**Kick-off: mobile robot for UV disinfection**

We need a self-driving robot that carries ultraviolet lamps into an empty isolation room and disinfects it before any cleaner goes in. Single hospitals order it from us, usually one at a time. Their own technicians maintain it, with hand tools and spares they can buy locally. Plan for 20 a year. Making one should cost under 6,000 euros, with no tooling that pays back only over hundreds.

**Light**
- At least 200 W of 254 nm lamps, shining all round.
- Direct light on surfaces 0.6 to 1.2 m above the floor.

**Driving**
- Passes a 450 mm gap between bed and wall, and turns on the spot inside a 1.1 m circle.
- At most 1.6 m high, for the delivery van, and 60 kg.
- 0.5 m/s on level floors; ramps of 1:12; door sills of 12 mm.
- Steered by phone over Wi-Fi, along a magnetic floor line, or by its own map.

**Energy**
- Five hours on a charge, one of them with the lamps lit. With them lit it draws no more than 350 W.
- Hospitals will use our 5 A chargers for 25.6 V packs.

**Safety**
- The lamps go out if anyone moves in the room. One stop is on the robot and another is with the operator outside. All this must work even when the software hangs.
- On loss of power it stops within 0.2 m and holds on the ramp.
- One person can push it away with a flat battery, using no more than 50 N.
- A sideways push at its top of 20 % of its weight should not tip it (IEC 61010-1).

**Surroundings**
- Indoors, on vinyl and tile. It is wiped with disinfectant, never sprayed.

Choice of processes and suppliers is open.

**Design reasoning**

## What the room asks for

I budget 46 kg (451 N). As nothing is weighed yet, I check the drives at 510 N.

- **Ramp:** 510 / 12 = 43 N along the slope.
- **Energy:** 5 h × 60 W + 1 h × 290 W for the lamps = 590 Wh.
- **Push at the top:** 20 % of 451 N = 90 N. A tall machine in a narrow gap will struggle here.

## Lamps set the height, the gap sets the width

| Choice | Taken | Rejected |
|---|---|---|
| Lamps | Eight 30 W T8 tubes, 894.6 mm | 36 W tubes, 1,199 mm: 1,740 mm overall. 15 W tubes, 437 mm: 14 needed, and one tier does not span 0.6 to 1.2 m |
| Drive | Two wheels near mid-length | Axle 100 mm from the tail: the nose sweeps a 1.48 m circle |
| Springing | Both wheels on one axle that rises but cannot roll | Separate springs: at first only the castors resist a side push |
| Gearbox | Hypoid, 40:1 | Self-locking worm: a dead robot cannot be pushed |
| Covers | Folded and spun sheet | Moulded shells: a tool for every cover, spread over 20 a year |

Seven tubes would give 210 W. Twin ballasts take pairs, so there are eight, 45° apart on a 230 mm circle. Their glass runs from 523 to 1,320 mm above the floor. A polished 160 mm column inside the ring returns much of the inward light, and is also the mast.

The base is 380 mm wide, 384 over the screw heads. That leaves 33 mm each side in the gap for steering error.

## Staying upright

The tyres' outer contact edges are 161 mm from the middle. The castors are at 124 mm, as far out as they can swing inside the panels, and 100 mm when turned inward. Springs and the axle's own weight put 300 N on the tyres and leave 151 N on the castors:

300 × 0.161 + 151 × 0.100 = 63 N m, or 44 N at the top, 1.436 m up.

That is half of what is asked. Supports at the very edges of a 450 mm base would give only 451 × 0.225 / 1.436 = 71 N, so the gap rules the target out for any fixed base at this height. I keep the clearance and report the miss, and another lengthways, where the castors, 181 mm from the axle, hold at most 451 × 0.181 / 1.436 = 57 N. The base needs four fold-out feet near its corners, 350 mm from its middle line, for 451 × 0.350 / 1.436 = 110 N from the side, drawn in only between bed and wall. How they cross sills, whether the 20 N to spare cover the lean before a raised foot lands, how they hold lengthways, and whether bed and wall catch the robot while they are in, has to be tested. Lengthways they must stand at least 90 × 1.436 / 451 = 0.29 m from the centre of mass. With them in, the 44 N from the side remain a miss, and the buyer must be asked whether bed and wall may count as support. Lengthways these give none, so there the feet must hold even when drawn in.

## Sills and ramps

Four miniature rails guide the axle, 18 mm up and 10 mm down. Four springs of 1.4 N/mm, stretched 41 mm, pull it down with 57 N each.

- **Foot of a ramp:** trailing castors touch 181 mm ahead of the axle and 229 mm behind it. The wheels must drop 181 × 229 / 410 / 12 = 8.4 mm, which the 10 mm allows. The nose needs (424 − 181) / 12 = 20 mm, so the skirt is at 25 mm.
- **Drive wheels on a 12 mm sill from rest:** a 150 mm wheel needs friction of 0.65 and 150 N × 0.075 m × 0.54 = 6.1 N m. The soft tyres should give 0.8, and the gearmotor peaks at 9 N m.
- **Front castors on that sill:** at 510 N the castors carry 210 N. With 120 N of it in front they need 120 × 27.5 / 25.5 = 129 N, against 300 × 0.8 = 240 N of grip.

| Each wheel | Needs | Has |
|---|---|---|
| Ramp | 43 × 0.075 / 2 = 1.6 N m | 4.5 N m rated |
| Speed | 0.5 m/s | 75 rpm, 0.59 m/s |
| Brakes, both wheels | 43 N on the ramp | 0.1 N m × 40 × 2 / 0.075 = 107 N |

The wheel shaft runs in its own two 6202 bearings, so the gearbox carries torque only. With all 300 N on one tyre's outer edge, as in a side push, the outer bearing takes 300 × 61.5 / 23 = 800 N, small for a 6202.

## Frame, covers and tower

A 3 mm steel floor plate, eight posts of 20 × 20 profile and a 6 mm top plate make the frame. The lower nose, tail and side panels screw to the posts and come off singly. The tower stands on four pillars that reach through the pedestal, so its load bypasses the pedestal's sheet.

| Pieces | Material | Process |
|---|---|---|
| Noses, tail, sides, deck, service panel, pedestal's sheets, battery tray | Aluminium 5052-H32, 2 mm | Laser cut, folded where needed, powder coated; upper nose also rolled |
| Shelf, sensor bracket, scanner plate | 5052-H32, 2 mm | Laser cut, folded |
| Collar, cap | 5052-H32, 2 mm | Spun |
| Lamp, top, guide and motor plates, axle ties | 6061-T6 | Laser cut, then milled or tapped as needed |
| Hubs, housings, spacers, pillars, cap posts, foot ring, head disc | 6061-T6 | Turned |
| Column, posts, struts | 6063-T6 | Sawn from tube or profile |
| Floor plate, castor bridges | Steel S235, 3 mm | Laser cut; bridges folded |
| Hatch, battery clamp | Steel DC01 | Laser cut; clamp folded |
| Wheel shafts | Steel C45 | Turned, bearing seat ground |
| Limit sleeves, spring anchors | Steel 11SMnPb30 | Turned, zinc plated |
| Springs | Spring steel | Coiled |
| Slot liner; terminal cover | Acrylic; polycarbonate | Laser cut; milled; both bent hot |
| Switch well | PA12 | Powder sintered |
| Pedestal bars | 6061-T6 | Sawn from square bar, drilled and tapped |
| Battery mat; hatch gasket | EPDM rubber; foam | Cut from sheet |
| Controller and light boards | FR4 | Etched and soldered |

Folding asks for straight bends, here with an inside radius equal to the sheet's thickness. Spinning asks for round shapes, here with 4 mm inside corners.

## Power, eyes and the lamp interlock

Two 12.8 V, 30 Ah batteries in series give 768 Wh at 25.6 V. A 500 W inverter feeds ordinary 230 V ballasts, which a technician can buy locally.

The laser scanner looks out of a slot in the nose and sees legs. Ultrasonic sensors add range at nose and tail, drop sensors watch for stairs, and two upward sensors find tables that would strike the tubes. A magnetic sensor follows the floor line.

Four presence sensors face outward under the cap. Their contacts must all be closed, and the drives off, before a gate without software lets the lamps light. The robot therefore drives dark and gives its dose standing. The cap's button and the radio stop outside each open two channels; either channel alone puts lamps and motors off. The brakes close without current.

## Leads, assembly and service

The upper lamp leads run down the middle of the column. Screened 24 V leads follow a tie rod and have their own grommet. Each motor cable hangs in a loop that takes the axle's travel.

Floor plate, castors and the joined drives go together first, then posts, top plate and deck. The tower is wired and tried on the bench, then lowered over its pillars. Wheels, electronics shelf and batteries follow, then the remaining covers and the tubes.

- **Tube:** a quarter turn, then out sideways.
- **Tower:** pedestal back off, three plugs, four screws.
- **Wheel:** castors on 15 mm boards, lower side and two panel blocks off, one screw.
- **Flat battery:** lift the magnetic hatch and swing both brake levers.

## Check against the brief

| Target | Verdict |
|---|---|
| 200 W of lamps, all round | Met: 240 W |
| Direct light, 0.6 to 1.2 m | Met: glass from 523 to 1,320 mm; the rear antenna ends at 608 mm |
| 450 mm gap | Met without edge and feet: 384 mm. With the edge on and the feet drawn in, to be measured |
| 1.1 m turning circle | Met without edge and feet: 910 mm. With the edge on and the feet out, to be measured |
| 1.6 m high, 60 kg | Height met: 1,436 mm. Mass 46 kg by budget, to be weighed |
| 0.5 m/s, 1:12 ramp | Met by calculation without the edge: 0.59 m/s, 1.6 of 4.5 N m. The speed that the edge allows is to be worked out. How the drop sensors read the ramp's crest is to be tested |
| 12 mm sill | To be tested, above all on a damp floor |
| Three ways of steering | Equipment fitted; to be tested |
| Five hours, 350 W | Five hours met by calculation: 590 of 768 Wh. The 350 W with the lamps lit is a budget without margin, to be measured: 230 V × 1.3 A for the ballasts and 60 W make up to 359 W before the inverter's loss. If it is over, one tube must go; seven, the odd one on a single ballast, give 210 W |
| 5 A, 25.6 V charger | Met: 7 A socket, 6.3 A fuse |
| Lamps out on movement, two stops | Circuits need no software; detection to be tested |
| Stop within 0.2 m, hold on ramp | 0.59² / (2 × 107 / 52) = 0.08 m on the level and 0.59² / (2 × 64 / 52) = 0.14 m down the ramp, plus closing time and the rotors' inertia; to be tested |
| Push with 50 N | About 40 N estimated; to be tested |
| 20 % push at the top | **Missed:** 44 N of 90 N from the side, at most 57 N lengthways |
| Wiping | Not shown: alcohol can craze the hot-bent acrylic liner, and chlorine pit the bare column. Both must be tried with the hospital's disinfectants, the liner annealed first. Lamp holders and underside are open, so no spraying |
| Hand tools, local spares | Partly shown: tubes, wheels and tower come off with hand tools, and tubes, ballasts and bearings are ordinary stock. Sources for gearmotors, radio stop and our own boards have to be settled |
| 6,000 euros | Not costed; parts and hours have to be priced before release. Served by covers without moulds, one lamp plate for both ends, side panels that fit left or right, and bought gearmotors |

Weak spots, all still open:
- Nothing detects a person lying still, so the operator must clear the room. The lamp gate therefore also waits for a search button fixed beyond the bed, pressed on that round, and then for the door to shut within 20 s, enough for 10 m at 0.5 m/s. The button is a second radio sender; the radio stop's receiver hears it too, and has a third contact for it. An opened door, either stop, or movement while the lamps are lit calls for a new round. Whether the hospital takes this search as enough is yet to be asked.
- The flanks are unwatched and there is no bumper. A pressure-sensitive edge round base and feet must open both stop channels; it takes some of the 33 mm beside the bed. At nose and tail 0.5 m/s asks for 0.5² / (2 × 107 / 52) = 0.06 m of squeeze plus closing time, and the speed at which the robot stops within the edge's squeeze has to be worked out.
- A 12 mm sill under one wheel rolls the body by 12 / 300, about 2.3°. What that takes from the push at the top must be worked out with the feet.
- On a twisted floor one tyre carries less and grips less. The twist at which it still climbs and brakes on the ramp needs a sum.

The model that follows still lacks the feet and the edge. I release no robot to a hospital until both are on it, and tried together with the search button.

design.py (build123d, millimetres) builds the pieces and their assembly, and ends with product, the parts list, where each made piece names the folder of its shop programs. Its other words: bodies: what moves as one, the first standing still; joins: how the copies of a body hold; joints: a tree, each at 0 in the pose drawn; stops: copies that meet at the end of a range; rolls: how it runs on the floor; springs: their two ends; cables: drawn only; order: each copy with the way it comes from, and how far; show: about six seconds of the product at work; along: threaded on before the wire is fixed; yearly: how many are made in a year; spec: the ratings, loads, sizes and flows of such a product; drives: what moves each axis. Part 1 of 4:

FILE: design.py
"""AUMR, an autonomous UV-C disinfection robot. +x is its left, -y its front; the origin is on the floor under the drive axle."""
import math

from build123d import *


# ---------------------------------------------------------------- base skin
SKIN = 2  # cover sheet, also its inside bend radius
SEAM = 1  # gap between two covers
HALF_W = 190
SKIRT_Z, SLOT_Z, SPLIT_Z, DECK_Z = 25, 127, 184, 318
FRONT_SEAM_Y, REAR_SEAM_Y = -290, 252
NOSE = [(HALF_W, -310), (155, -388), (95, -424)]  # corners of the lower nose
NOSE_R, NOSE_SWEEP = 212, 90  # arc of the upper nose
TAIL = [(HALF_W, 272), (155, 350), (95, 386)]  # the lower nose's corners mirrored
NOTCH_W, NOTCH_Z = 184, 57  # ends short of the bends
NOTCH_DEEP = 33  # its two cheeks
PANEL_SCREW_Y, PANEL_SCREW_Z = (-298, -70, 70, 262), (53, 150, 207, 291)
TABLET, TABLET_R, TABLET_Y = (304, 168), 18, -268
TABLET_BODY = (262, 150)  # under the cover glass
TABLET_KEY_D, TABLET_KEY_T = 16, 1.2  # flush in the glass's front left corner
HATCH, HATCH_Y = (232, 156), -82
HATCH_NOTCH = (20, 2)  # for a coin, in its right edge
HATCH_WAY, HATCH_BAR = (86, 128), 16  # two openings under it, each too small for it to fall through
GASKET_W, GASKET_T, GASKET_GROOVE, GASKET_PLAY = 10, 3, 2, 0.2  # under the hatch's seam
DECK_STUD_PITCH, DECK_STUD_L = (96, 182), 16  # six studs round the hatch hold the deck down on that gasket
LINER_T, LINER_TOP, LINER_SCREW_Z = 3, 222, 207
SERVICE, SERVICE_Z = (168, 240), 182  # rear service panel
SERVICE_OPENING, SERVICE_PITCH = (144, 200), (140, 220)

# ---------------------------------------------------------------- pedestal and tower
PEDESTAL_H, PEDESTAL_GAP = 90, 0.8
PEDESTAL = [(HALF_W, 77), (127, -1)]  # its front corners on the deck
FRONT_LEAN, BACK_LEAN = 21, -15  # how far the top lies behind the foot
BACK_Z, BACK_BAR, BACK_PITCH, BACK_PLAY = 363, 15, (140, 56), 0.6  # the back unscrews, for the tower's three plugs
DISPLAY, DISPLAY_Z, DISPLAY_PITCH = (118, 68), 364, (136, 56)
TOWER_Y = 200
COLLAR_D, COLLAR_Z = 315, 466
SPUN_R = 4  # inside corner of collar and cap
LAMPS, LAMP_R, LAMP_START = 8, 115, 22.5
LAMP_L, LAMP_D, LAMP_END_D, LAMP_END_L = 894.6, 26, 23, 49  # T8 tube
LAMP_NECK = (21, 10)  # the glass inside each end
LAMP_PLAY = 0.8  # between the holders, for the longest tube of its standard
PIN_PITCH, PIN_D, PIN_L = 12.7, 2.4, 7.3  # G13 cap
HOLDER_H, HOLDER_PITCH, HOLDER_FLANGE, HOLDER_BACK = 14, 34, 3, 14
HOLDER_FLANGE_D, SEAL_CORD, SEAL_GROOVE = 31, 1.5, (27.4, 1.15)  # O-ring under each lower holder
LAMP_PLATE_D, LAMP_PLATE_T = 265, 4
COLUMN_D, COLUMN_WALL, COLUMN_PLAY, COLUMN_SEAT = 160, 1.5, 0.8, 4
FOOT_D, FOOT_H = 172, 12
HEAD_D, HEAD_H = 200, 26  # passes the thickest T8 tube of IEC 60081, 28 across, by 1
HEAD_POCKET_D, HEAD_FLOOR, HEAD_SCREW_R, HEAD_SINK, HEAD_TAP = 172, 10, 93, 5, 10
CAP_D, CAP_TOP_D, CAP_Z, CAP_RIM, CAP_H = 270, 220, 1377, 31, 59
CAP_POST_D, CAP_POST_FOOT, CAP_POST_TAP = 14, 20, 12
BOLT_R, BOLTS, RODS, ROD_START = 68, 6, 3, 45  # tower bolts and tie rods
ROD_L, WAY_D, SPACER_D = 910, 100, 16
PILLAR_FLATS, PILLAR_TAP, PILLAR_LEAD, PILLAR_WAY = 16, 15, 14, 20  # hexagon bar, its threads, the face at its top, its hole in the pedestal
WHIP_AT, WHIP_L, WHIP_THREAD = (-105, 346), 200, (10, 12)  # the radio stop's antenna, on the pedestal behind the column
PIR_D, PIR_L, PIR_Z = 12, 26, 1370  # presence sensors
STOP_Z, STOP_D, STOP_NUT, STOP_TRAVEL = 1395, 16, (20, 4), 4  # stop button on the back of the cap

# ---------------------------------------------------------------- frame
FLOOR_T, FLOOR_FRONT_Y, TOP_T = 3, -345, 6
WHEEL_WAY, ARCH_X = 154, 132  # a wheel slides out between the middle posts, through an arch that is open to the side
AIR_SLOT, AIR_PITCH, AIR_SLOTS = (140, 10), 19, 11  # too narrow for a finger; the bearing housings dip into the outer two
PROFILE, GROOVE, LIP, GROOVE_DEEP, CORE_D, END_TAP = 20, 5, 1.8, 6.5, 4.2, 14  # 20 x 20 profile, slot 5
POST_Y = (PANEL_SCREW_Y[0], -(WHEEL_WAY + PROFILE) / 2, (WHEEL_WAY + PROFILE) / 2, PANEL_SCREW_Y[3])
BLOCK, BLOCK_FOOT = (13, 16), (9, 1.2)  # panel block on a middle post, and the hammer head of its foot
TOP_FRONT, TOP_REAR, TOP_WINDOW, TOP_WINDOW_Y = (162, -364), (164, 315), (280, 60), 50
CASTOR_X, CASTOR_Y, CASTOR_ROOM = 124, 205, 128  # as far out as the wheels can swing inside the side panels
CASTOR_D, CASTOR_W, CASTOR_H, CASTOR_TRAIL, CASTOR_PLATE, CASTOR_PITCH = 75, 25, 100, 24, 60, 48
BRIDGE_L, BRIDGE_SPAN, BRIDGE_W, BRIDGE_PITCH, BRIDGE_WINDOW = 320, 130, 180, (220, 162), (70, 100)
BATTERY, BATTERY_Y, BATTERY_POSTS = (165, 175, 125), -188, (110, 68)
TRAY_L, TRAY_LIP, TRAY_PITCH, TRAY_SCREW_Y, MAT_T = 356, 22, (44, 70), -CASTOR_Y, 4
CLAMP_W, CLAMP_LIP, CLAMP_ROD_L, BATTERY_PLAY = 36, 14, 150, 0.8
GUARD_W, GUARD_FOOT, GUARD_H, GUARD_REACH, GUARD_LIP, GUARD_STUD_X = 150, 13, 32, 87, 16, 55  # terminal cover, from the middle of the battery clamp
SHELF_Z, SHELF_Y, SHELF_LIP, SHELF_EAR, SHELF_SCREW_Z = 200, (58, 304), 16, 24, 258  # its screws lie above all that stands on it
SENSOR_W, SENSOR_FOOT, SENSOR_SCREW = 204, 30, (70, -328)
LINE_SENSOR, LINE_Y, LINE_PITCH = (176, 28, 27), -382, 150
SCANNER_Y, SCANNER_D, SCANNER_DROP, SCANNER_PITCH = -358, 60, 22, (84, 36)
SCANNER_BODY_D, SCANNER_FLANGE = 68, 3
MAGNET_X, MAGNET_PITCH, MAGNET = 103, 50, (10, 3)

# ---------------------------------------------------------------- drive, measured outward from the middle
AXLE_Z, TRACK, DROOP, BUMP = 75, 300, 10, 18  # a sill of 15 takes 15 of the rise under the wheels, and 8.4 of the droop under the castors
TYRE_D, TYRE_W, RIM_D, RIM_T, WEB_T, BOSS_D, BOSS_X = 150, 30, 130, 5, 6, 32, (138, 160)
TYRE_GRIP = 4  # its bore is so much smaller than the rim
GEARBOX_W, MOTOR_OFFSET, MOTOR_D, MOTOR_L, ENCODER_L, MOTOR_FOOT = 56, 25, 54, 115, 20, 45
BRAKE_L, LEVER_L, LEVER_Z, LEVER_T, LEVER_SWING = 28, 55, 18, 5, 36
MOTOR_PLATE_X, MOTOR_PLATE_T, MOTOR_PLATE_W, MOTOR_PLATE_Z = 86, 6, 160, (-31, 80)
TIE, TIE_T, TIE_PITCH, TIE_TAP = (192, 56), 3, 22, 9  # two ties make one axle of both motor plates
PILOT_D, FLANGE_R, PILOT_PLAY = 45, 29, 0.04
FLANGE_D, FLANGE_T, BARREL_D, SPIGOT_L, HOUSING_L, HOUSING_LIP = 68, 6, 46, 3, 42, (29, 3)
SHAFT_D, BEARING_D, BEARING_W, BEARING_GAP = 15, 35, 11, 12  # 6202
SEAT_D = 15.01  # under the bearings, ground to m5
INNER_SPACER = (15.3, 19)
STUB_D, SHAFT_X, SHAFT_COLLAR_D, SHAFT_TAP = 11, (44, 91, 159.5), 20, 12
BORE_GROOVE, SHAFT_GROOVE = (37, 1.6), (14.3, 1.1)  # DIN 472 and DIN 471
WHEEL_KEY, STUB_KEY = (5, 16, 3, 149), (4, 20, 2.5, 62)  # DIN 6885: width, length, depth in the shaft, place
HUB_KEYWAY = 2.3
RAIL_Y, RAIL_L, RAIL_PITCH, RAIL_H, CARRIAGE_PITCH, CARRIAGE_SINK = 64, 80, 25, 13, 20, 3  # miniature rail 12
RAIL_W, RAIL_PLAY = 12, 0.3  # each rail is pushed against the outer wall of its seat as it is screwed down, which lays it parallel to the other
RAIL_SEAT = (RAIL_W + RAIL_PLAY, 1, 46)  # milled groove: width, depth, and where its round end begins
GUIDE_T, GUIDE_W, GUIDE_TOP, GUIDE_FEET, GUIDE_TAP = 10, 170, 115, (-76, -50, 50, 76), 12
STRUT_AT = (72, 103)
SPRING_Y, SPRING_X, LIMIT_Z, ANCHOR_Z = 36, 124, 70, -33
SLEEVE_D, SLEEVE_END, SLEEVE_GROOVE = 12, 127, (9, 3)
BUFFER_D, BUFFER_L, BUFFER_GRIP = 18, 9, 0.5  # rubber bush on each limit sleeve; its bore is so much smaller than the sleeve
SPRING_D, SPRING_WIRE, SPRING_COILS, SPRING_FREE = 18, 1.8, 18, 50  # 1.4 N/mm, 57 N as fitted; lengths between the sleeves, without the hooks' eyes
CLIP_AT = (16, 52)  # holds the loop of a motor's cable

# ---------------------------------------------------------------- electrics
BOARD_T, STANDOFF_H = 1.6, 8
CONTROLLER, CONTROLLER_AT, CONTROLLER_PITCH = (150, 116), (82, 125), (140, 106)
LIGHT, LIGHT_Y, LIGHT_PITCH = (196, 32), -368, (186, 22)
EAR, EAR_T = 6, 2  # from a unit's case to the screws in its foot
SHELF_UNITS = {  # case length, width and height, and where it stands
    "Computer": ((112, 108, 38), (-84, 125)),
    "Motor driver": ((84, 62, 26), (-100, 225)),
    "Converter": ((64, 36, 24), (-100, 278)),
    "Inertial sensor": ((32, 32, 14), (-10, 205)),
    "Drive relay": ((30, 30, 36), (-10, 245)),
    "Lamp relay": ((30, 30, 36), (-26, 286)),
    "Radio stop": ((64, 28, 24), (95, 203)),
    "Fuse block": ((96, 56, 28), (88, 250)),
}
INVERTER, INVERTER_PITCH, INVERTER_LIFT = (220, 104, 55), (242, 76), 6
BALLAST, BALLAST_X, BALLAST_Y = (160, 40, 28), (-156, -110, 110, 156), 190
MAIN_FUSE, MAIN_FUSE_BAR = (24, 20, 22), (54, 4)  # on the string's plus post
SONAR_D, SONAR_L, SONAR_FRONT, SONAR_REAR = 18, 20, (100, 168), (60, 48)
RANGER_D, RANGER_L, DROP_REAR = 12, 20, (105, 335)  # drop sensors; the rear ones look straight down from the floor plate
DROP_ROOT, DROP_TILT, DROP_TAB, DROP_ALONG = (110, -383), 50, (24, 27), 15  # the front ones sit on tabs of the scanner plate, and look out through the slot
OVERHEAD_D, OVERHEAD_CASE, OVERHEAD_AT = 10, (18, 18, 12), (142, -310)  # look up through the border of the dark glass
WIFI_X = -44
FAN, FAN_T, FAN_PITCH, FAN_Z, FILTER_T = 80, 25, 71.5, 52, 6
SWITCH_AT, SWITCH_PITCH, CHARGE_AT, CHARGE_FUSE_AT = (30, -48), 48, (-42, -52), (-42, -18)
WELL, WELL_DEEP, WELL_T, WELL_FLANGE, WELL_PITCH = 68, 32, 3, 96, (48, 86)  # the main switch's knob ends behind the panel's face
CONNECTORS = {  # all that joins tower and base: thread, place, and the way that its plug's lead leaves
    "mains": (20, (-34, 294), 180), "signal": (16, (30, 294), -90), "antenna": (12, (90, 296), 90)}
CONNECTOR_L = (12, 22)  # from the deck up to its mouth, and down to its leads
ELBOW_Z, ELBOW_L = 28, 26  # from the deck up to a plug's outlet, and along it
EARTH_AT = [(-96, 300), (-84, 280)]  # under the top plate: from the inverter, and to the mains connector
HEAD_EARTH_AT, PEDESTAL_EARTH_AT = (0, 75), [(0, 112), (-120, 310)]
MAIN_GROMMET, LEAD_GROMMET = (40, 32), (14, 10)  # hole and bore
SIGNAL_WAY = 42  # from the tower's axis, where the lamp leads run
PLUG_H = 8
PLUGS = {  # keyed plugs and screw terminals on each unit: x, y, length and width
    "Computer": {"power": (-46, 44, 10, 10), "scanner": (-46, -44, 12, 8), "panel": (-38, -26, 12, 8), "antenna": (46, -44, 7, 7),
                 "controller": (46, -10, 12, 8), "display": (46, 22, 12, 8), "inertial": (46, 44, 12, 8), "left overhead": (46, -27, 12, 8), "right overhead": (-46, -8, 12, 8)},
    "Motor driver": {"plus": (33, 22, 10, 10), "minus": (33, 9, 10, 10), "signal": (33, -5, 8, 8), "left": (33, -20, 10, 14), "right": (-33, -20, 10, 14)},
    "Converter": {"in": (24, 8, 10, 12), "out": (-24, -8, 10, 12)},
    "Inertial sensor": {"data": (0, 0, 10, 8)},
    "Drive relay": {"in": (8, 7, 9, 9), "out": (-8, 7, 9, 9), "coil": (0, -8, 12, 7)},
    "Lamp relay": {"in": (8, 8, 9, 9), "out": (-8, 8, 9, 9), "coil": (6, -8, 12, 7)},
    "Radio stop": {"contacts": (-16, 8, 18, 8), "antenna": (24, 0, 7, 7)},
    "Fuse block": {"plus": (38, 19, 11, 11), "minus": (38, -19, 11, 11), "lamps": (-38, 20, 9, 9), "drives": (-38, 2, 9, 9), "drives return": (-38, -14, 9, 9),
                   "lamps return": (20, 20, 9, 9), "charge return": (2, 20, 9, 9), "converter": (-18, 20, 9, 9), "board": (18, -20, 9, 9), "fuses": (0, 0, 50, 14)},
    "Ballast": {"mains": (10, 0, 10, 14), "loop": (-10, 0, 10, 14), "rear top": (58, 0, 10, 14), "rear foot": (72, 0, 10, 14), "front top": (-46, 0, 10, 14), "front foot": (-72, 0, 10, 14)},
}
INVERTER_PLUGS = {"earth": (-100, 8), "mains": (-78, 20), "enable": (62, 10), "plus": (82, 11), "minus": (100, 11)}  # on its back: x and width
BOARD_PLUGS = {  # the middle of each socket on the controller board
    "right encoder": (-58, -50), "left encoder": (-45, -50), "light": (-33, -50), "charger": (-20, -50), "front drop": (-5, -50),
    "front right sonar": (8, -50), "front left sonar": (19, -50), "line": (33, -50), "supply": (68, -8), "rear drop": (68, 14), "rear left sonar": (68, 27),
    "rear right sonar": (68, 38), "fan": (54, 50), "tower": (33.5, 50), "radio stop": (8.5, 50), "inverter": (-7, 50), "lamp relay": (-21, 50), "drive relay": (-39, 50),
    "driver": (-56, 50), "brakes": (-68, 28), "USB": (-73, -12),
}
LIGHT_PLUG = (-62, 8)

# ---------------------------------------------------------------- worked out
CLEAR = {3: 3.4, 4: 4.5, 5: 5.5, 6: 6.6}
CLINCH = {3: (4.2, 6.3, 1.5), 4: (5.4, 7.9, 2), 6: (8.7, 11, 4)}  # hole, body and height of a self-clinching nut
BELLY_Z = SKIRT_Z + FLOOR_T
FLOOR_Z = BELLY_Z + FLOOR_T
FRAME_EDGE = HALF_W - SKIN - SEAM / 2
WALL_TOP = DECK_Z - SKIN
TOP_Z = WALL_TOP - TOP_T
POST_X = HALF_W - SKIN - PROFILE / 2
POST_L = TOP_Z - FLOOR_Z
BRIDGE_Z = CASTOR_H + FLOOR_T
BATTERY_Z = BRIDGE_Z + SKIN + MAT_T
BATTERY_TOP = BATTERY_Z + BATTERY[2]
CLAMP_ROD_X = BATTERY[0] + BATTERY_PLAY + 6 / 2
SHELF_TOP = SHELF_Z + SKIN
LINER_Y = POST_Y[0] - PROFILE / 2
SLOT_TOP = SPLIT_Z + SEAM / 2
PEDESTAL_Z = DECK_Z + PEDESTAL_H
COLLAR_H = COLLAR_Z - PEDESTAL_Z - SEAM / 2
LOWER_PLATE_Z = COLLAR_Z - SKIN - LAMP_PLATE_T
PILLAR_L = LOWER_PLATE_Z - DECK_Z
SPACER_L = LOWER_PLATE_Z - PEDESTAL_Z
COLUMN_Z = COLLAR_Z + FOOT_H - COLUMN_SEAT
LAMP_Z = LOWER_PLATE_Z + HOLDER_H
UPPER_PLATE_TOP = LAMP_Z + LAMP_L + LAMP_PLAY + HOLDER_H
HEAD_Z = UPPER_PLATE_TOP - LAMP_PLATE_T - HEAD_H
COLUMN_L = HEAD_Z + COLUMN_SEAT - COLUMN_Z
CAP_POST_L = CAP_Z + CAP_H - SKIN - UPPER_PLATE_TOP
CARRIAGE_X = MOTOR_PLATE_X + MOTOR_PLATE_T
RAIL_X = CARRIAGE_X + RAIL_H
GUIDE_X = RAIL_X - RAIL_SEAT[1]
RAIL_SEAT_Y = RAIL_Y - RAIL_PLAY / 2
HOUSING_X = CARRIAGE_X - SPIGOT_L
OUTER_BEARING_X = HOUSING_X + HOUSING_L - HOUSING_LIP[1] - BEARING_W
INNER_BEARING_X = OUTER_BEARING_X - BEARING_GAP - BEARING_W
MID_TRAVEL = (BUMP - DROOP) / 2
SPRING_L = LIMIT_Z - ANCHOR_Z - SLEEVE_D
UP = (Align.CENTER, Align.CENTER, Align.MIN)
DOWN = (Align.CENTER, Align.CENTER, Align.MAX)


def grid(pitch, at=(0, 0)):
    return [(at[0] + i * pitch[0] / 2, at[1] + j * pitch[1] / 2) for i in (1, -1) for j in (-1, 1)]


def ring(radius, count, start=0, at=(0, 0)):
    turns = [math.radians(start + 360 * k / count) for k in range(count)]
    return [(at[0] + radius * math.cos(a), at[1] + radius * math.sin(a)) for a in turns]


def pair(x, y):
    return [(x, y), (-x, y)]


def ears(size, at=(0, 0)):
    return [(at[0] + s * (size[0] / 2 + EAR), at[1]) for s in (1, -1)]


def mirrored(points):
    return [(-x, y) for x, y in reversed(points)]


POSTS = [(s * POST_X, y) for s in (1, -1) for y in POST_Y]
CASTORS = grid((2 * CASTOR_X, 2 * CASTOR_Y))
CASTOR_HOLES = [p for at in pair(CASTOR_X, 0) for p in grid((CASTOR_PITCH, CASTOR_PITCH), at)]
BRIDGE_SCREWS = [p for y in (-CASTOR_Y, CASTOR_Y) for p in grid(BRIDGE_PITCH, (0, y))]
GUIDE_SCREWS = [(s * (GUIDE_X + GUIDE_T / 2), y) for s in (1, -1) for y in GUIDE_FEET]
TRAY_HOLES = grid(TRAY_PITCH)
TOWER_BOLTS = ring(BOLT_R, BOLTS, 0, (0, TOWER_Y))
CAP_SCREWS, HEAD_SCREWS = ring(HEAD_SCREW_R, 4, 45), ring(HEAD_SCREW_R, 4, LAMP_START)
PILLARS = [(x, TOWER_Y + y) for x, y in CAP_SCREWS]  # so that one lamp plate serves at both ends
LAMP_ANGLES = [LAMP_START + 360 * k / LAMPS for k in range(LAMPS)]
LAMP_PLACES = ring(LAMP_R, LAMPS, LAMP_START, (0, TOWER_Y))
HOLDER_SCREWS = [tuple(Vector(LAMP_R, s * HOLDER_PITCH / 2).rotate(Axis.Z, a))[:2] for a in LAMP_ANGLES for s in (1, -1)]
BALLAST_STUDS = [(x, BALLAST_Y + s * (BALLAST[0] / 2 + EAR)) for x in BALLAST_X for s in (1, -1)]
MAGNETS = [p for k in (-1, 0, 1) for p in pair(MAGNET_X, HATCH_Y + k * MAGNET_PITCH)]
DECK_STUDS = [(k * DECK_STUD_PITCH[0], HATCH_Y + s * DECK_STUD_PITCH[1] / 2) for k in (-1, 0, 1) for s in (1, -1)]
SIGNAL_HOLE = ring(SIGNAL_WAY, 1, ROD_START, (0, TOWER_Y))[0]
SHELF_SCREWS = [p for size, at in SHELF_UNITS.values() for p in ears(size, at)]
RAIL_SCREWS = [(y, MID_TRAVEL + k * RAIL_PITCH) for y in (RAIL_Y, -RAIL_Y) for k in (-1, 0, 1)]
CARRIAGE_SCREWS = [p for at in pair(RAIL_Y, 0) for p in grid((CARRIAGE_PITCH, CARRIAGE_PITCH), at)]
FLANGE_SCREWS = ring(FLANGE_R, 4, 45)
TIE_SCREWS = [p for k in (-1, 0, 1) for p in pair(MOTOR_PLATE_X + MOTOR_PLATE_T / 2, k * TIE_PITCH)]
TIE_THREADS = [((s * MOTOR_PLATE_W / 2, k * TIE_PITCH, MOTOR_PLATE_T / 2), (-s, 0, 0)) for s in (1, -1) for k in (-1, 0, 1)]  # in a motor plate's edges
TABLET_KEY_AT = (TABLET[0] / 2 - TABLET_R, TABLET_R - TABLET[1] / 2)


def leaning(foot_y, lean, z, way):
    """The pedestal's outer face at height z; way is -1 for its front and 1 for its back."""
    return Plane((0, foot_y + lean * (z - DECK_Z) / PEDESTAL_H, z), (-way, 0, 0), (0, way * PEDESTAL_H, -way * lean))


DISPLAY_FACE = leaning(PEDESTAL[1][1], FRONT_LEAN, DISPLAY_Z, -1)
BACK_FACE = leaning(TAIL[2][1], BACK_LEAN, BACK_Z, 1)
STOP_FACE = Plane((0, CAP_D / 2, STOP_Z - CAP_Z), (-1, 0, 0), (0, 1, 0))  # on the cap
TAIL_FACE = Plane((0, TAIL[2][1], 0), (-1, 0, 0), (0, 1, 0))
LINER_FACE = Plane.XZ.offset(LINER_T - LINER_Y)
DROP_TABS = [Location((*p, SLOT_TOP), (-DROP_TILT, 0, 0)) for p in pair(*DROP_ROOT)]  # at the root of each tab's underside


# ================================================================ sketch helpers
def beside(points, by, closed=False):
    """The line through the points, shifted to its left."""
    corners = [Vector(p) for p in points]
    ends = corners[1:] + corners[:closed]
    sides = [Vector(0, 0, 1).cross(b - a).normalized() for a, b in zip(corners, ends)]
    before, after = (sides[-1:] + sides[:-1], sides) if closed else (sides[:1] + sides, sides + sides[-1:])
    return [tuple(p + (m + n) * (by / (1 + m.dot(n))))[:2] for p, m, n in zip(corners, before, after)]


def outline(points, radii=0):
    """A polygon with rounded corners: one radius for all, or one for each."""
    radii = radii if isinstance(radii, list) else [radii] * len(points)
    with BuildSketch(mode=Mode.PRIVATE) as sketch:
        area = sum(a[0] * b[1] - b[0] * a[1] for a, b in zip(points, points[1:] + points[:1]))
        Polygon(*(points if area > 0 else points[::-1]), align=None)
        for point, radius in zip(points, radii):
            if radius:
                fillet(sketch.vertices().sort_by_distance(point)[0], radius)
    return sketch.sketch


def folded(points, t=SKIN, radii=None):
    """The section of a sheet that lies to the left of the points, with these inside radii at its bends."""
    radii = radii or [t] * (len(points) - 2)
    left = [(Vector(b) - Vector(a)).cross(Vector(c) - Vector(b)).Z > 0 for a, b, c in zip(points, points[1:], points[2:])]
    near = [0, *(r + t * turn for r, turn in zip(radii, left)), 0]
    far = [0, *(r + t * (not turn) for r, turn in zip(radii, left)), 0]
    return outline(points + beside(points, t)[::-1], near + far[::-1])


def holes(points, d, plane=Plane.XY, depth=None):
    """Tools to cut round holes in the open part: through all, or from the plane to that depth."""
    with BuildSketch(plane, mode=Mode.PRIVATE) as sketch:
        with Locations(*points):
            Circle(d / 2)
    return extrude(sketch.sketch, amount=-depth if depth else 1000, both=not depth, mode=Mode.PRIVATE)


def turned(points):
    """The solid of this (radius, z) section about z."""
    return revolve(Plane.XZ * outline(points), Axis.Z, mode=Mode.PRIVATE)


def cut(*tools):
    add(list(tools), mode=Mode.SUBTRACT)


# ================================================================ covers
def nose_corners():
    """The upper nose from side to side; its arc is the rounded middle corner."""
    x, y = NOSE[1]
    half = [(HALF_W, FRONT_SEAM_Y - SEAM / 2), *NOSE[:2]]
    return mirrored(half)[::-1] + [(0, y - x * math.tan(math.radians(NOSE_SWEEP / 2)))] + half[::-1]


def panel_holes(y, heights):
    return holes([(y, z) for z in heights], CLEAR[4], Plane.YZ)


def make_lower_nose():
    half = [(HALF_W, FRONT_SEAM_Y - SEAM / 2), *NOSE]
    with BuildPart() as nose:
        extrude(Plane.XY.offset(SKIRT_Z) * folded(mirrored(half)[::-1] + half[::-1]), SPLIT_Z - SEAM / 2 - SKIRT_Z)
        with Locations((0, LINER_Y, SLOT_Z - LINER_T)):  # scanner slot
            Box(4 * HALF_W, HALF_W, DECK_Z, align=(Align.CENTER, Align.MAX, Align.MIN), mode=Mode.SUBTRACT)
        with Locations((0, NOSE[2][1], NOTCH_Z)):  # notch of the line sensor
            Box(NOTCH_W, 4 * SKIN, NOTCH_Z, align=DOWN, mode=Mode.SUBTRACT)
        cut(panel_holes(POST_Y[0], PANEL_SCREW_Z[:2]))
    return nose.part


def make_upper_nose():
    with BuildPart() as nose:
        section = folded(nose_corners(), radii=[SKIN, SKIN, NOSE_R - SKIN, SKIN, SKIN])
        extrude(Plane.XY.offset(SLOT_TOP) * section, WALL_TOP - SLOT_TOP)
        cut(panel_holes(POST_Y[0], PANEL_SCREW_Z[2:]))
    return nose.part


def make_tail():
    half = [(HALF_W, REAR_SEAM_Y + SEAM / 2), *TAIL]
    with BuildPart() as tail:
        extrude(Plane.XY.offset(SKIRT_Z) * folded(half + mirrored(half)), WALL_TOP - SKIRT_Z)
        cut(panel_holes(POST_Y[3], PANEL_SCREW_Z))
        with BuildSketch(TAIL_FACE):  # service opening, clinch nuts and ultrasonic sensors
            with Locations((0, SERVICE_Z)):
                RectangleRounded(*SERVICE_OPENING, 8)
                with GridLocations(*SERVICE_PITCH, 2, 2):
                    Circle(CLINCH[4][0] / 2)
            with Locations(*pair(*SONAR_REAR)):
                Circle(SONAR_D / 2 + 0.2)
        extrude(amount=-SKIN, mode=Mode.SUBTRACT)
    return tail.part


def side_panel(bottom, top, heights):
    """Flat, with x along the robot's y and y upward."""
    front, rear = FRONT_SEAM_Y + SEAM / 2, REAR_SEAM_Y - SEAM / 2
    with BuildPart() as panel:
        extrude(outline([(front, bottom), (rear, bottom), (rear, top), (front, top)], 1), SKIN)
        cut(holes([(y, z) for y in PANEL_SCREW_Y[1:3] for z in heights], CLEAR[4]))
    return panel.part


def make_lower_side():
    return side_panel(SKIRT_Z, SPLIT_Z - SEAM / 2, PANEL_SCREW_Z[:2])


def make_upper_side():
    return side_panel(SLOT_TOP, WALL_TOP, PANEL_SCREW_Z[2:])


def connector_holes():
    return [holes([place], d + 0.4) for d, place, _ in CONNECTORS.values()]


def make_deck():
    with BuildPart() as deck:
        corner = [2 * SKIN] * 2
        extrude(outline(nose_corners()[1:-1] + TAIL + mirrored(TAIL), corner + [NOSE_R] + corner * 4), SKIN)
        with BuildSketch():
            with Locations((0, TABLET_Y)):
                RectangleRounded(*TABLET, TABLET_R)
            with Locations((0, HATCH_Y)):
                RectangleRounded(*HATCH, 2)
        extrude(amount=SKIN, mode=Mode.SUBTRACT)
        cut(holes(PILLARS, CLEAR[6]), *connector_holes())  # the pillars and the connectors' flanges close them
    return deck.part


def make_hatch():
    """Over the brake levers. It lies on the top plate all round, and six magnets draw it onto its gasket; about 30 N on a coin in the notch lifts it."""
    with BuildPart() as hatch:
        with BuildSketch():
            RectangleRounded(HATCH[0] - SEAM, HATCH[1] - SEAM, 2)
            with Locations(((SEAM - HATCH[0]) / 2, 0)):
                RectangleRounded(2 * HATCH_NOTCH[1], HATCH_NOTCH[0], 1, mode=Mode.SUBTRACT)
        extrude(amount=SKIN)
    return hatch.part


def seam_band(width):
    """A band of this width, half under the hatch and half under the deck."""
    with BuildSketch(mode=Mode.PRIVATE) as band:
        RectangleRounded(HATCH[0] + width, HATCH[1] + width, 2 + width / 2)
        RectangleRounded(HATCH[0] - width, HATCH[1] - width, 2, mode=Mode.SUBTRACT)
    return band.sketch


def make_hatch_gasket():  # drawn free; deck and hatch squeeze it by a third
    with BuildPart() as gasket:
        extrude(seam_band(GASKET_W - 2 * GASKET_PLAY), GASKET_T)
    return gasket.part


def make_service_panel():
    with BuildPart() as panel:
        with BuildSketch():
            RectangleRounded(*SERVICE, 8)
            with Locations((0, FAN_Z)):  # fan grille
                for k in range(-4, 5):
                    with Locations((0, 8 * k)):
                        SlotOverall(2 * round(math.sqrt(37**2 - (8 * k) ** 2)), 4.5, mode=Mode.SUBTRACT)
            with Locations(SWITCH_AT):
                RectangleRounded(WELL, WELL, 5, mode=Mode.SUBTRACT)
        extrude(amount=SKIN)
        cut(holes(grid(SERVICE_PITCH) + grid((FAN_PITCH, FAN_PITCH), (0, FAN_Z)) + grid(WELL_PITCH, SWITCH_AT), CLEAR[4]))
        cut(holes([CHARGE_FUSE_AT], 12.5), holes([CHARGE_AT], 16.4))
    return panel.part


def make_switch_well():
    outer = WELL + 2 * WELL_T
    with BuildPart() as well:
        with BuildSketch():
            RectangleRounded(outer, outer, 5 + WELL_T)
        extrude(amount=-WELL_DEEP - WELL_T)
        with BuildSketch():
            RectangleRounded(outer, WELL_FLANGE, 6)
        extrude(amount=-WELL_T)
        with BuildSketch():
            RectangleRounded(WELL, WELL, 5)
        extrude(amount=-WELL_DEEP, mode=Mode.SUBTRACT)
        cut(holes(grid(WELL_PITCH) + grid((SWITCH_PITCH, SWITCH_PITCH)), CLEAR[4]), holes([(0, 0)], 12.5))
    return well.part


def make_slot_liner():
    """Floor and back wall of the scanner slot, lit from below."""
    wall_y, floor_z = LINER_Y - LINER_T, SLOT_Z - LINER_T
    half = [(HALF_W - 2 * SKIN, LINER_Y), (HALF_W - 2 * SKIN, wall_y - 8), *NOSE[1:]]
    with BuildPart() as liner:
        extrude(Plane.YZ * folded([(NOSE[2][1], floor_z), (LINER_Y, floor_z), (LINER_Y, LINER_TOP)], LINER_T), HALF_W, both=True)
        extrude(outline(half + mirrored(half), [0, 0, 4, 4, 4, 4, 0, 0]), DECK_Z, mode=Mode.INTERSECT)
        cut(holes(pair(POST_X, LINER_SCREW_Z), CLEAR[4], LINER_FACE, LINER_T))
        cut(holes(pair(*SONAR_FRONT), SONAR_D + 0.4, LINER_FACE, LINER_T))
    return liner.part


def leaning_wall(corners, lean):
    """A folded wall through these corners on the deck, whose creases all lean the same way; its edges are square to the sheet."""
    along = Vector(0, lean, PEDESTAL_H).normalized()
    across = Plane((0, 0, DECK_Z), (1, 0, 0), along)
    with BuildPart(mode=Mode.PRIVATE) as block:
        section = outline([(x, y * along.Z) for x, y in corners], [0, *[2 * SKIN] * (len(corners) - 2), 0])
        extrude(across * section, 3 * PEDESTAL_H, both=True)
        split(bisect_by=Plane.XY.offset(DECK_Z + PEDESTAL_GAP))
        split(bisect_by=Plane.XY.offset(PEDESTAL_Z), keep=Keep.BOTTOM)
    walls = block.faces().filter_by(Plane.XY, reverse=True)
    opening = min(walls, key=lambda face: face.distance_to((0, corners[0][1], DECK_Z)))
    return Solid.thicken(Shell(walls - [opening]), -SKIN)


def pedestal_seam():
    """The seam between the sides and the back: the side's end and the back's start."""
    side, facet = Vector(TAIL[0]), (Vector(TAIL[1]) - Vector(TAIL[0])).normalized()
    short = SKIN * math.tan(math.radians(facet.get_angle(Vector(0, 1))) / 2) + BACK_PLAY / 2
    return side.Y - short, tuple(side + facet * short)[:2]


def make_pedestal_front():
    half = [(HALF_W, TAIL[2][1]), *PEDESTAL]
    with BuildPart() as front:
        add(leaning_wall(mirrored(half)[::-1] + half[::-1], FRONT_LEAN))
        split(bisect_by=leaning(pedestal_seam()[0], BACK_LEAN, DECK_Z, 1), keep=Keep.BOTTOM)
        with BuildSketch(DISPLAY_FACE):
            RectangleRounded(*DISPLAY, 3)
        extrude(amount=-SKIN, mode=Mode.SUBTRACT)
    return front.part


def make_pedestal_back():
    half = [pedestal_seam()[1], *TAIL[1:]]
    with BuildPart() as back:
        add(leaning_wall(half + mirrored(half), BACK_LEAN))
        cut(holes(grid(BACK_PITCH), CLEAR[4], BACK_FACE, SKIN))
    return back.part


def bar_ends():
    """The lean of the pedestal's back, and where the bar's level ends cross its axis."""
    lean = math.atan2(-BACK_LEAN, PEDESTAL_H)
    middle = BACK_Z - (SKIN + BACK_BAR / 2) * math.sin(lean)
    return math.degrees(lean), [(z - middle) / math.cos(lean) for z in (DECK_Z + SEAM / 2, PEDESTAL_Z - SKIN)]


def make_pedestal_bar():  # welded under the top, it carries the back
    lean, (foot, head) = bar_ends()
    half = BACK_BAR / 2
    slant = half * math.tan(math.radians(lean))
    with BuildPart() as bar:
        extrude(Plane.YZ * outline([(foot + slant, -half), (head + slant, -half), (head - slant, half), (foot - slant, half)]), half, both=True)
        cut(holes([(0, s * BACK_PITCH[1] / 2) for s in (1, -1)], 4))
    return bar.part


def make_pedestal_top():
    half = [(x, y + FRONT_LEAN) for x, y in PEDESTAL[::-1]] + [(x, y + BACK_LEAN - BACK_PLAY) for x, y in TAIL]
    with BuildPart() as top:
        extrude(outline(beside(half + mirrored(half), SKIN + 0.07, closed=True), SKIN), SKIN)
        cut(holes([(0, TOWER_Y)], MAIN_GROMMET[0]), holes([SIGNAL_HOLE], LEAD_GROMMET[0]), holes(TOWER_BOLTS, CLINCH[6][0]))
        cut(holes(PILLARS, PILLAR_WAY), holes([WHIP_AT], WHIP_THREAD[0] + 0.4))
    return top.part


# ================================================================ tower
def collar_profile():
    """The outside from the rim up to the middle hole."""
    return [(COLLAR_D / 2, 0), (COLLAR_D / 2, COLLAR_H), (WAY_D / 2, COLLAR_H)]


def cap_profile():
    return [(CAP_D / 2, 0), (CAP_D / 2, CAP_RIM), (CAP_TOP_D / 2, CAP_H), (0, CAP_H)]


def make_collar():
    with BuildPart() as collar:
        revolve(Plane.XZ * folded(collar_profile(), radii=[SPUN_R]), Axis.Z)
        cut(holes(ring(LAMP_R, LAMPS, LAMP_START), LAMP_END_D + 1))
        cut(holes(ring(BOLT_R, BOLTS) + CAP_SCREWS, CLEAR[6]))  # tower bolts and pillar screws
    return collar.part


def make_cap():
    with BuildPart() as cap:
        revolve(Plane.XZ * folded(cap_profile(), radii=[SPUN_R, SPUN_R]), Axis.Z)
        cut(holes([(0, 0)], STOP_D + 0.2, STOP_FACE, 2 * SKIN))  # stop button
    return cap.part


def make_lamp_plate():  # one under the collar, one under the cap
    with BuildPart() as plate:
        Cylinder(LAMP_PLATE_D / 2, LAMP_PLATE_T, align=UP)
        cut(holes([(0, 0)], WAY_D), holes(ring(LAMP_R, LAMPS, LAMP_START), LAMP_END_D + 0.5), holes(HOLDER_SCREWS, 3))
        cut(holes(ring(BOLT_R, BOLTS) + CAP_SCREWS, CLEAR[6]), holes(HEAD_SCREWS, CLEAR[4]), holes([HEAD_EARTH_AT], 4))
    return plate.part


def make_column():
    """The mirror behind the tubes, and the tower's mast."""
    with BuildPart() as column:
        with BuildSketch():
            Circle(COLUMN_D / 2)
            Circle(COLUMN_D / 2 - COLUMN_WALL, mode=Mode.SUBTRACT)
        extrude(amount=COLUMN_L)
    return column.part


def foot_profile():
    """Outside and inside of the foot ring as (radius, z), each from the top."""
    seat, outer, way, floor = (COLUMN_D + COLUMN_PLAY) / 2, FOOT_D / 2, WAY_D / 2, FOOT_H - COLUMN_SEAT
    outside = [(outer - 1, FOOT_H), (outer, FOOT_H - 1), (outer, 0)]
    return outside, [(seat + 0.8, FOOT_H), (seat, FOOT_H - 0.8), (seat, floor), (way + 1, floor), (way, floor - 1), (way, 0)]


def make_foot_ring():
    outside, inside = foot_profile()
    with BuildPart() as foot:
        add(turned(outside + inside[::-1]))
        cut(holes(ring(BOLT_R, BOLTS), CLEAR[6]), holes(ring(BOLT_R, RODS, ROD_START), 6))
    return foot.part


def head_profile():
    """The head disc as (radius, z): its outside and the column's seat from below, its pocket from above."""
    seat, outer, pocket, way = (COLUMN_D + COLUMN_PLAY) / 2, HEAD_D / 2, HEAD_POCKET_D / 2, WAY_D / 2
    return ([(outer - 0.5, 0), (outer, 0.5), (outer, HEAD_H)], [(seat + 0.8, 0), (seat, 0.8), (seat, COLUMN_SEAT), (way, COLUMN_SEAT)],
            [(pocket, HEAD_H), (pocket, HEAD_FLOOR), (way + 1, HEAD_FLOOR), (way, HEAD_FLOOR - 1)])


def make_head_disc():
    outside, seat, pocket = head_profile()
    with BuildPart() as head:
        add(turned(outside + pocket + seat[::-1]))
        cut(holes(ring(BOLT_R, RODS, ROD_START), CLEAR[6]), holes(CAP_SCREWS, CLEAR[4]))
        cut(*[tapped_hole((x, y, HEAD_H), (0, 0, -1), 4, HEAD_TAP) for x, y in HEAD_SCREWS])
        cut(holes(CAP_SCREWS, 8, Plane.XY.offset(HEAD_SINK), HEAD_SINK))
        for plane in (Plane.XZ, Plane.YZ):  # presence sensors
            cut(holes([(0, PIR_Z - HEAD_Z)], PIR_D + 0.1, plane))
    return head.part


def tapped_hole(at, way, d, depth):
    """A blind thread from at along way, with the tap drill's run-out and point under it."""
    core = {3: 2.5, 4: 3.3, 5: 4.2, 6: 5}[d] / 2
    end = depth + 4
    return Plane(at, z_dir=way) * turned([(0, 0), (d / 2, 0), (d / 2, depth), (core, depth), (core, end), (0, end + 0.6 * core)])


def pillar_chamfers():
    """Its foot and its top as (radius, z), each from the face; the top's long chamfer finds the hole in the pedestal."""
    flat, lead, clear = PILLAR_FLATS / 2, PILLAR_LEAD / 2, PILLAR_WAY / 2
    return [(flat - 0.5, 0), (clear, clear - flat + 0.5)], [(lead, PILLAR_L), (clear, PILLAR_L - clear + lead)]


def make_pillar():
    foot, top = pillar_chamfers()
    with BuildPart() as pillar:
        with BuildSketch():
            RegularPolygon(PILLAR_FLATS / 2, 6, major_radius=False)
        extrude(amount=PILLAR_L)
        add(turned([(0, 0), *foot, *top[::-1], (0, PILLAR_L)]), mode=Mode.INTERSECT)
        cut(tapped_hole((0, 0, 0), (0, 0, 1), 6, PILLAR_TAP), tapped_hole((0, 0, PILLAR_L), (0, 0, -1), 6, PILLAR_TAP))
    return pillar.part


def cap_post_profile():
    stem, foot, top = CAP_POST_D / 2, CAP_POST_FOOT / 2, CAP_POST_L
    return [(stem - 0.5, 0), (stem, 0.5), (stem, top - SKIN), (foot, top - SKIN), (foot, top)]


def make_cap_post():  # welded into the cap by its foot
    with BuildPart() as post:
        add(turned([(0, 0), *cap_post_profile(), (0, CAP_POST_L)]))
        cut(tapped_hole((0, 0, 0), (0, 0, 1), 4, CAP_POST_TAP))
    return post.part


def make_tower_spacer():
    with BuildPart() as spacer:
        Cylinder(SPACER_D / 2, SPACER_L, align=UP)
        chamfer(spacer.edges().filter_by(GeomType.CIRCLE), 0.5)
        Hole(CLEAR[6] / 2)
    return spacer.part


# ================================================================ frame
def make_floor_plate():
    half = [(FRAME_EDGE - 18, FLOOR_FRONT_Y), (FRAME_EDGE, LINER_Y), (FRAME_EDGE, TAIL[0][1] - 1), *beside([(HALF_W, 0), *TAIL, (0, TAIL[2][1])], SKIN + SEAM)[2:4]]
    with BuildPart() as plate:
        extrude(outline(half + mirrored(half), 4), FLOOR_T)
        with BuildSketch():
            with Locations(*pair(HALF_W, 0)):  # wheel arches
                RectangleRounded(2 * (HALF_W - ARCH_X), WHEEL_WAY, 6)
            with GridLocations(AIR_PITCH, 0, AIR_SLOTS, 1):  # air outlet
                SlotOverall(*AIR_SLOT, rotation=90)
            with Locations((0, -CASTOR_Y), (0, CASTOR_Y)):  # under the bridges
                RectangleRounded(*BRIDGE_WINDOW, 10)
            with Locations(*grid((2 * FRAME_EDGE, 2 * CASTOR_Y))):  # the castors' openings run out at the edge
                Rectangle(PROFILE, CASTOR_ROOM / 2 + PROFILE / 2)
        extrude(amount=FLOOR_T, mode=Mode.SUBTRACT)
        cut(holes(CASTORS, CASTOR_ROOM), holes(POSTS + BRIDGE_SCREWS + GUIDE_SCREWS, CLEAR[5]), holes(pair(*SENSOR_SCREW), CLINCH[4][0]))
        cut(holes(pair(*DROP_REAR), RANGER_D + 0.4))
    return plate.part


def make_castor_bridge():
    leg, foot, rise = BRIDGE_SPAN / 2, BRIDGE_W / 2, CASTOR_H - FLOOR_Z
    with BuildPart() as bridge:
        half = [(leg, rise), (leg, 0), (foot, 0)]
        extrude(Plane.YZ * folded(mirrored(half) + half, FLOOR_T), BRIDGE_L / 2, both=True)
        cut(holes(grid(BRIDGE_PITCH) + TRAY_HOLES, CLEAR[5]), holes(CASTOR_HOLES, CLINCH[6][0]), holes(grid(INVERTER_PITCH), CLINCH[4][0]))
    return bridge.part


def profile_section():
    """Corners of the 20 x 20 profile, with a T-groove in each face."""
    face = PROFILE / 2
    groove = [(face, GROOVE / 2), (face - LIP, GROOVE / 2), (face - LIP, 5.5), (face - 3.2, 5.5), (face - GROOVE_DEEP, 2.4)]
    side = [(face, 0.8 - face), *[(x, -y) for x, y in groove], *groove[::-1], (face, face - 0.8)]
    return [tuple(round(v, 3) for v in Vector(p).rotate(Axis.Z, 90 * k))[:2] for k in range(4) for p in side]


def profile(length):
    with BuildPart() as bar:
        extrude(outline(profile_section()), length)
        Hole(CORE_D / 2)
        for z in (END_TAP, length):
            cut(holes([(0, 0)], 5, Plane.XY.offset(z), END_TAP))
    return bar.part


def make_post():
    return profile(POST_L)


def make_strut():
    return profile(2 * GUIDE_X)


def top_plate_blank():
    half = [TOP_FRONT, (FRAME_EDGE, LINER_Y), (FRAME_EDGE, TAIL[0][1] - 1), TOP_REAR]
    with BuildPart(mode=Mode.PRIVATE) as plate:
        extrude(outline(half + mirrored(half), 4), TOP_T)
        with BuildSketch():
            with Locations((0, TABLET_Y)):
                RectangleRounded(TABLET_BODY[0] + 2, TABLET_BODY[1] + 2, 10)
            with Locations(*pair((HATCH_WAY[0] + HATCH_BAR) / 2, HATCH_Y)):
                RectangleRounded(*HATCH_WAY, 12)
            with Locations((0, TOP_WINDOW_Y)):
                RectangleRounded(*TOP_WINDOW, 10)
            with Locations((0, TOWER_Y)):
                Circle(WAY_D / 2)
        extrude(amount=TOP_T, mode=Mode.SUBTRACT)
        cut(*connector_holes(), holes(DECK_STUDS, CLEAR[6]))  # wide enough for the studs' flanges
    return plate.part


def make_top_plate():
    with BuildPart() as plate:
        add(top_plate_blank())
        extrude(Pos(0, HATCH_Y, TOP_T) * seam_band(GASKET_W), -GASKET_GROOVE, mode=Mode.SUBTRACT)
        cut(holes(PILLARS, 6), holes(pair(*OVERHEAD_AT), OVERHEAD_D + 0.1), holes(EARTH_AT, 4), holes(MAGNETS, MAGNET[0] + 0.1))
        with Locations(*[(x, y, TOP_T) for x, y in POSTS]):
            CounterSinkHole(CLEAR[5] / 2, 11.2 / 2, counter_sink_angle=90)
    return plate.part


def channel(width, lip):
    return folded([(-width / 2, lip), (-width / 2, 0), (width / 2, 0), (width / 2, lip)])


def rod_slots():
    """Open at the ends of tray and clamp, so that rods and batteries come out sideways."""
    with BuildSketch(mode=Mode.PRIVATE) as slots:
        with Locations(*pair(TRAY_L / 2, 0)):
            SlotCenterToCenter(TRAY_L - 2 * CLAMP_ROD_X, CLEAR[6])
    return extrude(slots.sketch, SKIN, mode=Mode.PRIVATE)


def make_battery_tray():
    shift = TRAY_SCREW_Y - BATTERY_Y
    with BuildPart() as tray:
        extrude(Plane.YZ * channel(BATTERY[1] + 2 * (SKIN + BATTERY_PLAY), TRAY_LIP), TRAY_L / 2, both=True)
        cut(holes([(x, y + shift) for x, y in TRAY_HOLES], CLEAR[5]), holes([(x, y + shift) for x, y in CASTOR_HOLES], CLINCH[6][1] + 2), rod_slots())
    return tray.part


def make_battery_mat():
    shift = TRAY_SCREW_Y - BATTERY_Y
    with BuildPart() as mat:
        with BuildSketch():
            RectangleRounded(2 * BATTERY[0] - 10, BATTERY[1] - 6, 3)
        extrude(amount=MAT_T)
        cut(holes([(x, y + shift) for x, y in TRAY_HOLES + CASTOR_HOLES], CLINCH[6][1] + 3))
    return mat.part

def make_battery_clamp():
    with BuildPart() as clamp:
        extrude(Plane.YZ * channel(CLAMP_W, CLAMP_LIP), TRAY_L / 2, both=True)
        cut(rod_slots(), holes(pair(GUARD_STUD_X, 0), 4))
    return clamp.part


def make_terminal_cover():
    """Roofs the main fuse and the string's plus and minus posts; their cables leave under its open ends."""
    section = [(-GUARD_FOOT, 0), (GUARD_FOOT, 0), (GUARD_FOOT, GUARD_H), (GUARD_REACH, GUARD_H), (GUARD_REACH, GUARD_H - GUARD_LIP)]
    with BuildPart() as cover:
        extrude(Plane.YZ * folded(section), GUARD_W / 2, both=True)
        cut(holes(pair(GUARD_STUD_X, 0), CLEAR[4]))
    return cover.part


def make_shelf():
    """Slides in from the rear with its electrics, and hangs on the posts by four ears."""
    ear_top = SHELF_SCREW_Z - SHELF_Z + PROFILE / 2
    front, rear = POST_Y[2] + SHELF_EAR / 2, POST_Y[3] - SHELF_EAR / 2
    side = [(SHELF_Y[0], -1), (SHELF_Y[1], -1), (SHELF_Y[1], SHELF_LIP), (rear + SHELF_EAR, SHELF_LIP), (rear + SHELF_EAR, ear_top), (rear, ear_top),
            (rear, SHELF_LIP), (front, SHELF_LIP), (front, ear_top), (SHELF_Y[0], ear_top)]
    with BuildPart() as shelf:
        extrude(Plane.XZ.offset(-SHELF_Y[1]) * channel(2 * POST_X - PROFILE, ear_top), SHELF_Y[1] - SHELF_Y[0])
        extrude(Plane.YZ * outline(side, [0, 0] + [4] * 8), HALF_W, both=True, mode=Mode.INTERSECT)
        cut(holes([(y, SHELF_SCREW_Z - SHELF_Z) for y in POST_Y[2:]], CLEAR[4], Plane.YZ))
        cut(holes(SHELF_SCREWS, CLINCH[4][0]), holes(grid(CONTROLLER_PITCH, CONTROLLER_AT), CLEAR[3]))
        with BuildSketch():  # air under the board and the computer
            with Locations(CONTROLLER_AT, SHELF_UNITS["Computer"][1]):
                RectangleRounded(90, 80, 8)
        extrude(amount=SKIN, mode=Mode.SUBTRACT)
    return shelf.part


def make_sensor_bracket():
    """Ceiling and cheeks of the notch; it carries line sensor and light board."""
    front, cheek, neck = NOSE[2][1] + SKIN + SEAM, NOTCH_W / 2, NOTCH_W / 2 - SKIN
    shoulder = front + NOTCH_DEEP + 3
    step = [(front, NOTCH_Z), (FLOOR_FRONT_Y, NOTCH_Z), (FLOOR_FRONT_Y, FLOOR_Z), (FLOOR_FRONT_Y + SENSOR_FOOT, FLOOR_Z)]
    half = [(neck, front), (neck, shoulder), (SENSOR_W / 2, shoulder), (SENSOR_W / 2, 0)]
    with BuildPart() as bracket:
        extrude(Plane.YZ * folded(step), SENSOR_W / 2, both=True)
        extrude(outline(half + mirrored(half)), DECK_Z, mode=Mode.INTERSECT)
        extrude(Plane.XZ.offset(-front - NOTCH_DEEP) * folded([(-cheek, SKIRT_Z), (-cheek, NOTCH_Z), (cheek, NOTCH_Z), (cheek, SKIRT_Z)]), NOTCH_DEEP)
        cut(holes(pair(*SENSOR_SCREW) + pair(LINE_PITCH / 2, LINE_Y), CLEAR[4]), holes(grid(LIGHT_PITCH, (0, LIGHT_Y)), CLEAR[3]))
    return bracket.part


def make_scanner_plate():
    """The slot's ceiling. The scanner is screwed to it from below, and comes out through the slot."""
    wall_y, edge = LINER_Y - LINER_T, HALF_W - 3 * SKIN
    inside = beside(nose_corners(), SKIN + SEAM)
    plan = [(edge, wall_y), (-edge, wall_y), (-edge, wall_y - 5), *inside[2:5], (edge, wall_y - 5)]
    with BuildPart() as plate:
        extrude(Plane.YZ * folded([(inside[3][1], SLOT_TOP), (wall_y, SLOT_TOP), (wall_y, LINER_TOP)]), HALF_W, both=True)
        extrude(outline(plan, [0, 0, 0, SKIN, NOSE_R - SKIN - SEAM, SKIN, 0]), DECK_Z, mode=Mode.INTERSECT)
        cut(holes(pair(POST_X, LINER_SCREW_Z), CLEAR[4], Plane.XZ), holes([(0, SCANNER_Y)], SCANNER_BODY_D + 2))
        cut(holes(grid(SCANNER_PITCH, (0, SCANNER_Y)), CLINCH[3][0]))
        for place in DROP_TABS:  # each tab rises out of a notch, which relieves its bend and passes the beam
            x, tip, heel = place.position.X, (place * Pos(0, -DROP_TAB[1])).position, DROP_ROOT[1] + 2 * SKIN
            with BuildSketch(Plane.XY.offset(SLOT_TOP)):
                with Locations((x, heel)):
                    RectangleRounded(DROP_TAB[0] + 2 * SKIN, HALF_W, SKIN / 2, align=(Align.CENTER, Align.MAX))
            extrude(amount=SKIN, mode=Mode.SUBTRACT)
            extrude(Plane.YZ.offset(x) * folded([(tip.Y, tip.Z), (DROP_ROOT[1], SLOT_TOP), (heel, SLOT_TOP)]), DROP_TAB[0] / 2, both=True)
            cut(holes([(0, -DROP_ALONG)], RANGER_D + 0.4, Plane(place).offset(SKIN), SKIN))
    return plate.part


def board(size, pitch):
    with BuildPart() as card:
        with BuildSketch():
            RectangleRounded(*size, 3)
        extrude(amount=BOARD_T)
        cut(holes(grid(pitch), 3.2))
    return card.part


def make_controller_board():
    return board(CONTROLLER, CONTROLLER_PITCH)


def make_light_board():
    return board(LIGHT, LIGHT_PITCH)


# ================================================================ drive: z runs outward along the axle, y up
def make_guide_plate():
    bottom = FLOOR_Z - AXLE_Z
    with BuildPart() as plate:
        with BuildSketch():
            with Locations((0, bottom)):
                RectangleRounded(GUIDE_W, GUIDE_TOP - bottom, 3, align=(Align.CENTER, Align.MIN))
            with Locations((0, MID_TRAVEL)):
                SlotCenterToCenter(BUMP + DROOP, BARREL_D + 6, rotation=90, mode=Mode.SUBTRACT)
            with Locations(*pair(SPRING_Y, LIMIT_Z + MID_TRAVEL)):  # their ends stop the travel
                SlotOverall(BUMP + DROOP + BUFFER_D, BUFFER_D + 2, rotation=90, mode=Mode.SUBTRACT)
        extrude(amount=GUIDE_T)
        with BuildSketch():  # rail seats, open at the foot
            with Locations(*pair(RAIL_SEAT_Y, bottom)):
                SlotCenterToCenter(2 * (RAIL_SEAT[2] - bottom), RAIL_SEAT[0], rotation=90)
        extrude(amount=RAIL_SEAT[1], mode=Mode.SUBTRACT)
        cut(holes(RAIL_SCREWS, 3), holes(pair(SPRING_Y, ANCHOR_Z), 5), holes(pair(*STRUT_AT), CLEAR[5]))
        cut(*[tapped_hole((x, bottom, GUIDE_T / 2), (0, 1, 0), 5, GUIDE_TAP) for x in GUIDE_FEET])
    return plate.part


def make_motor_plate():
    low, high = MOTOR_PLATE_Z
    half = [(MOTOR_PLATE_W / 2, low), (MOTOR_PLATE_W / 2, -low), (SPRING_Y + 12, high)]
    with BuildPart() as plate:
        extrude(outline(half + mirrored(half), 6), MOTOR_PLATE_T)
        cut(holes([(0, 0)], PILOT_D), holes(FLANGE_SCREWS, CLEAR[5]), holes(pair(SPRING_Y, LIMIT_Z), 5))
        cut(holes(CARRIAGE_SCREWS, CLEAR[3]), holes(CARRIAGE_SCREWS, 6.5, Plane.XY.offset(CARRIAGE_SINK), CARRIAGE_SINK))
        cut(*[tapped_hole(mouth, along, 3, TIE_TAP) for mouth, along in TIE_THREADS])
    return plate.part


def make_axle_tie():
    """Its screws are tightened last, with the carriages on their rails."""
    with BuildPart() as tie:
        with BuildSketch():
            RectangleRounded(*TIE, 3)
        extrude(amount=TIE_T)
        cut(holes(TIE_SCREWS, CLEAR[3]))
    return tie.part


def housing_profile():
    """Outside and inside of the bearing housing as (radius, z), each from the spigot's end."""
    pilot, flange, barrel, bore, lip = (PILOT_D - PILOT_PLAY) / 2, FLANGE_D / 2, BARREL_D / 2, BEARING_D / 2, HOUSING_LIP[0] / 2
    back, floor = SPIGOT_L + FLANGE_T, HOUSING_L - HOUSING_LIP[1]
    outside = [(pilot - 0.5, 0), (pilot, 0.5), (pilot, SPIGOT_L), (flange, SPIGOT_L), (flange, back), (barrel, back), (barrel, HOUSING_L - 1), (barrel - 1, HOUSING_L)]
    return outside, [(bore + 0.8, 0), (bore, 0.8), (bore, floor), (lip, floor), (lip, HOUSING_L)]


def make_bearing_housing():
    outside, inside = housing_profile()
    with BuildPart() as housing:
        add(turned(outside + inside[::-1]))
        cut(holes([(0, 0)], BORE_GROOVE[0], Plane.XY.offset(INNER_BEARING_X - HOUSING_X), BORE_GROOVE[1]), holes(FLANGE_SCREWS, CLEAR[5]))
    return housing.part


def make_bearing_spacer():
    with BuildPart() as spacer:
        Cylinder(BEARING_D / 2 - 0.1, BEARING_GAP, align=UP)
        chamfer(spacer.edges().filter_by(GeomType.CIRCLE), 0.5)
        Hole(HOUSING_LIP[0] / 2)
    return spacer.part


def make_inner_spacer():
    """Carries the pressing force from one inner ring to the other, past the balls."""
    with BuildPart() as spacer:
        Cylinder(INNER_SPACER[1] / 2, BEARING_GAP, align=UP)
        chamfer(spacer.edges().filter_by(GeomType.CIRCLE), 0.5)
        Hole(INNER_SPACER[0] / 2)
    return spacer.part
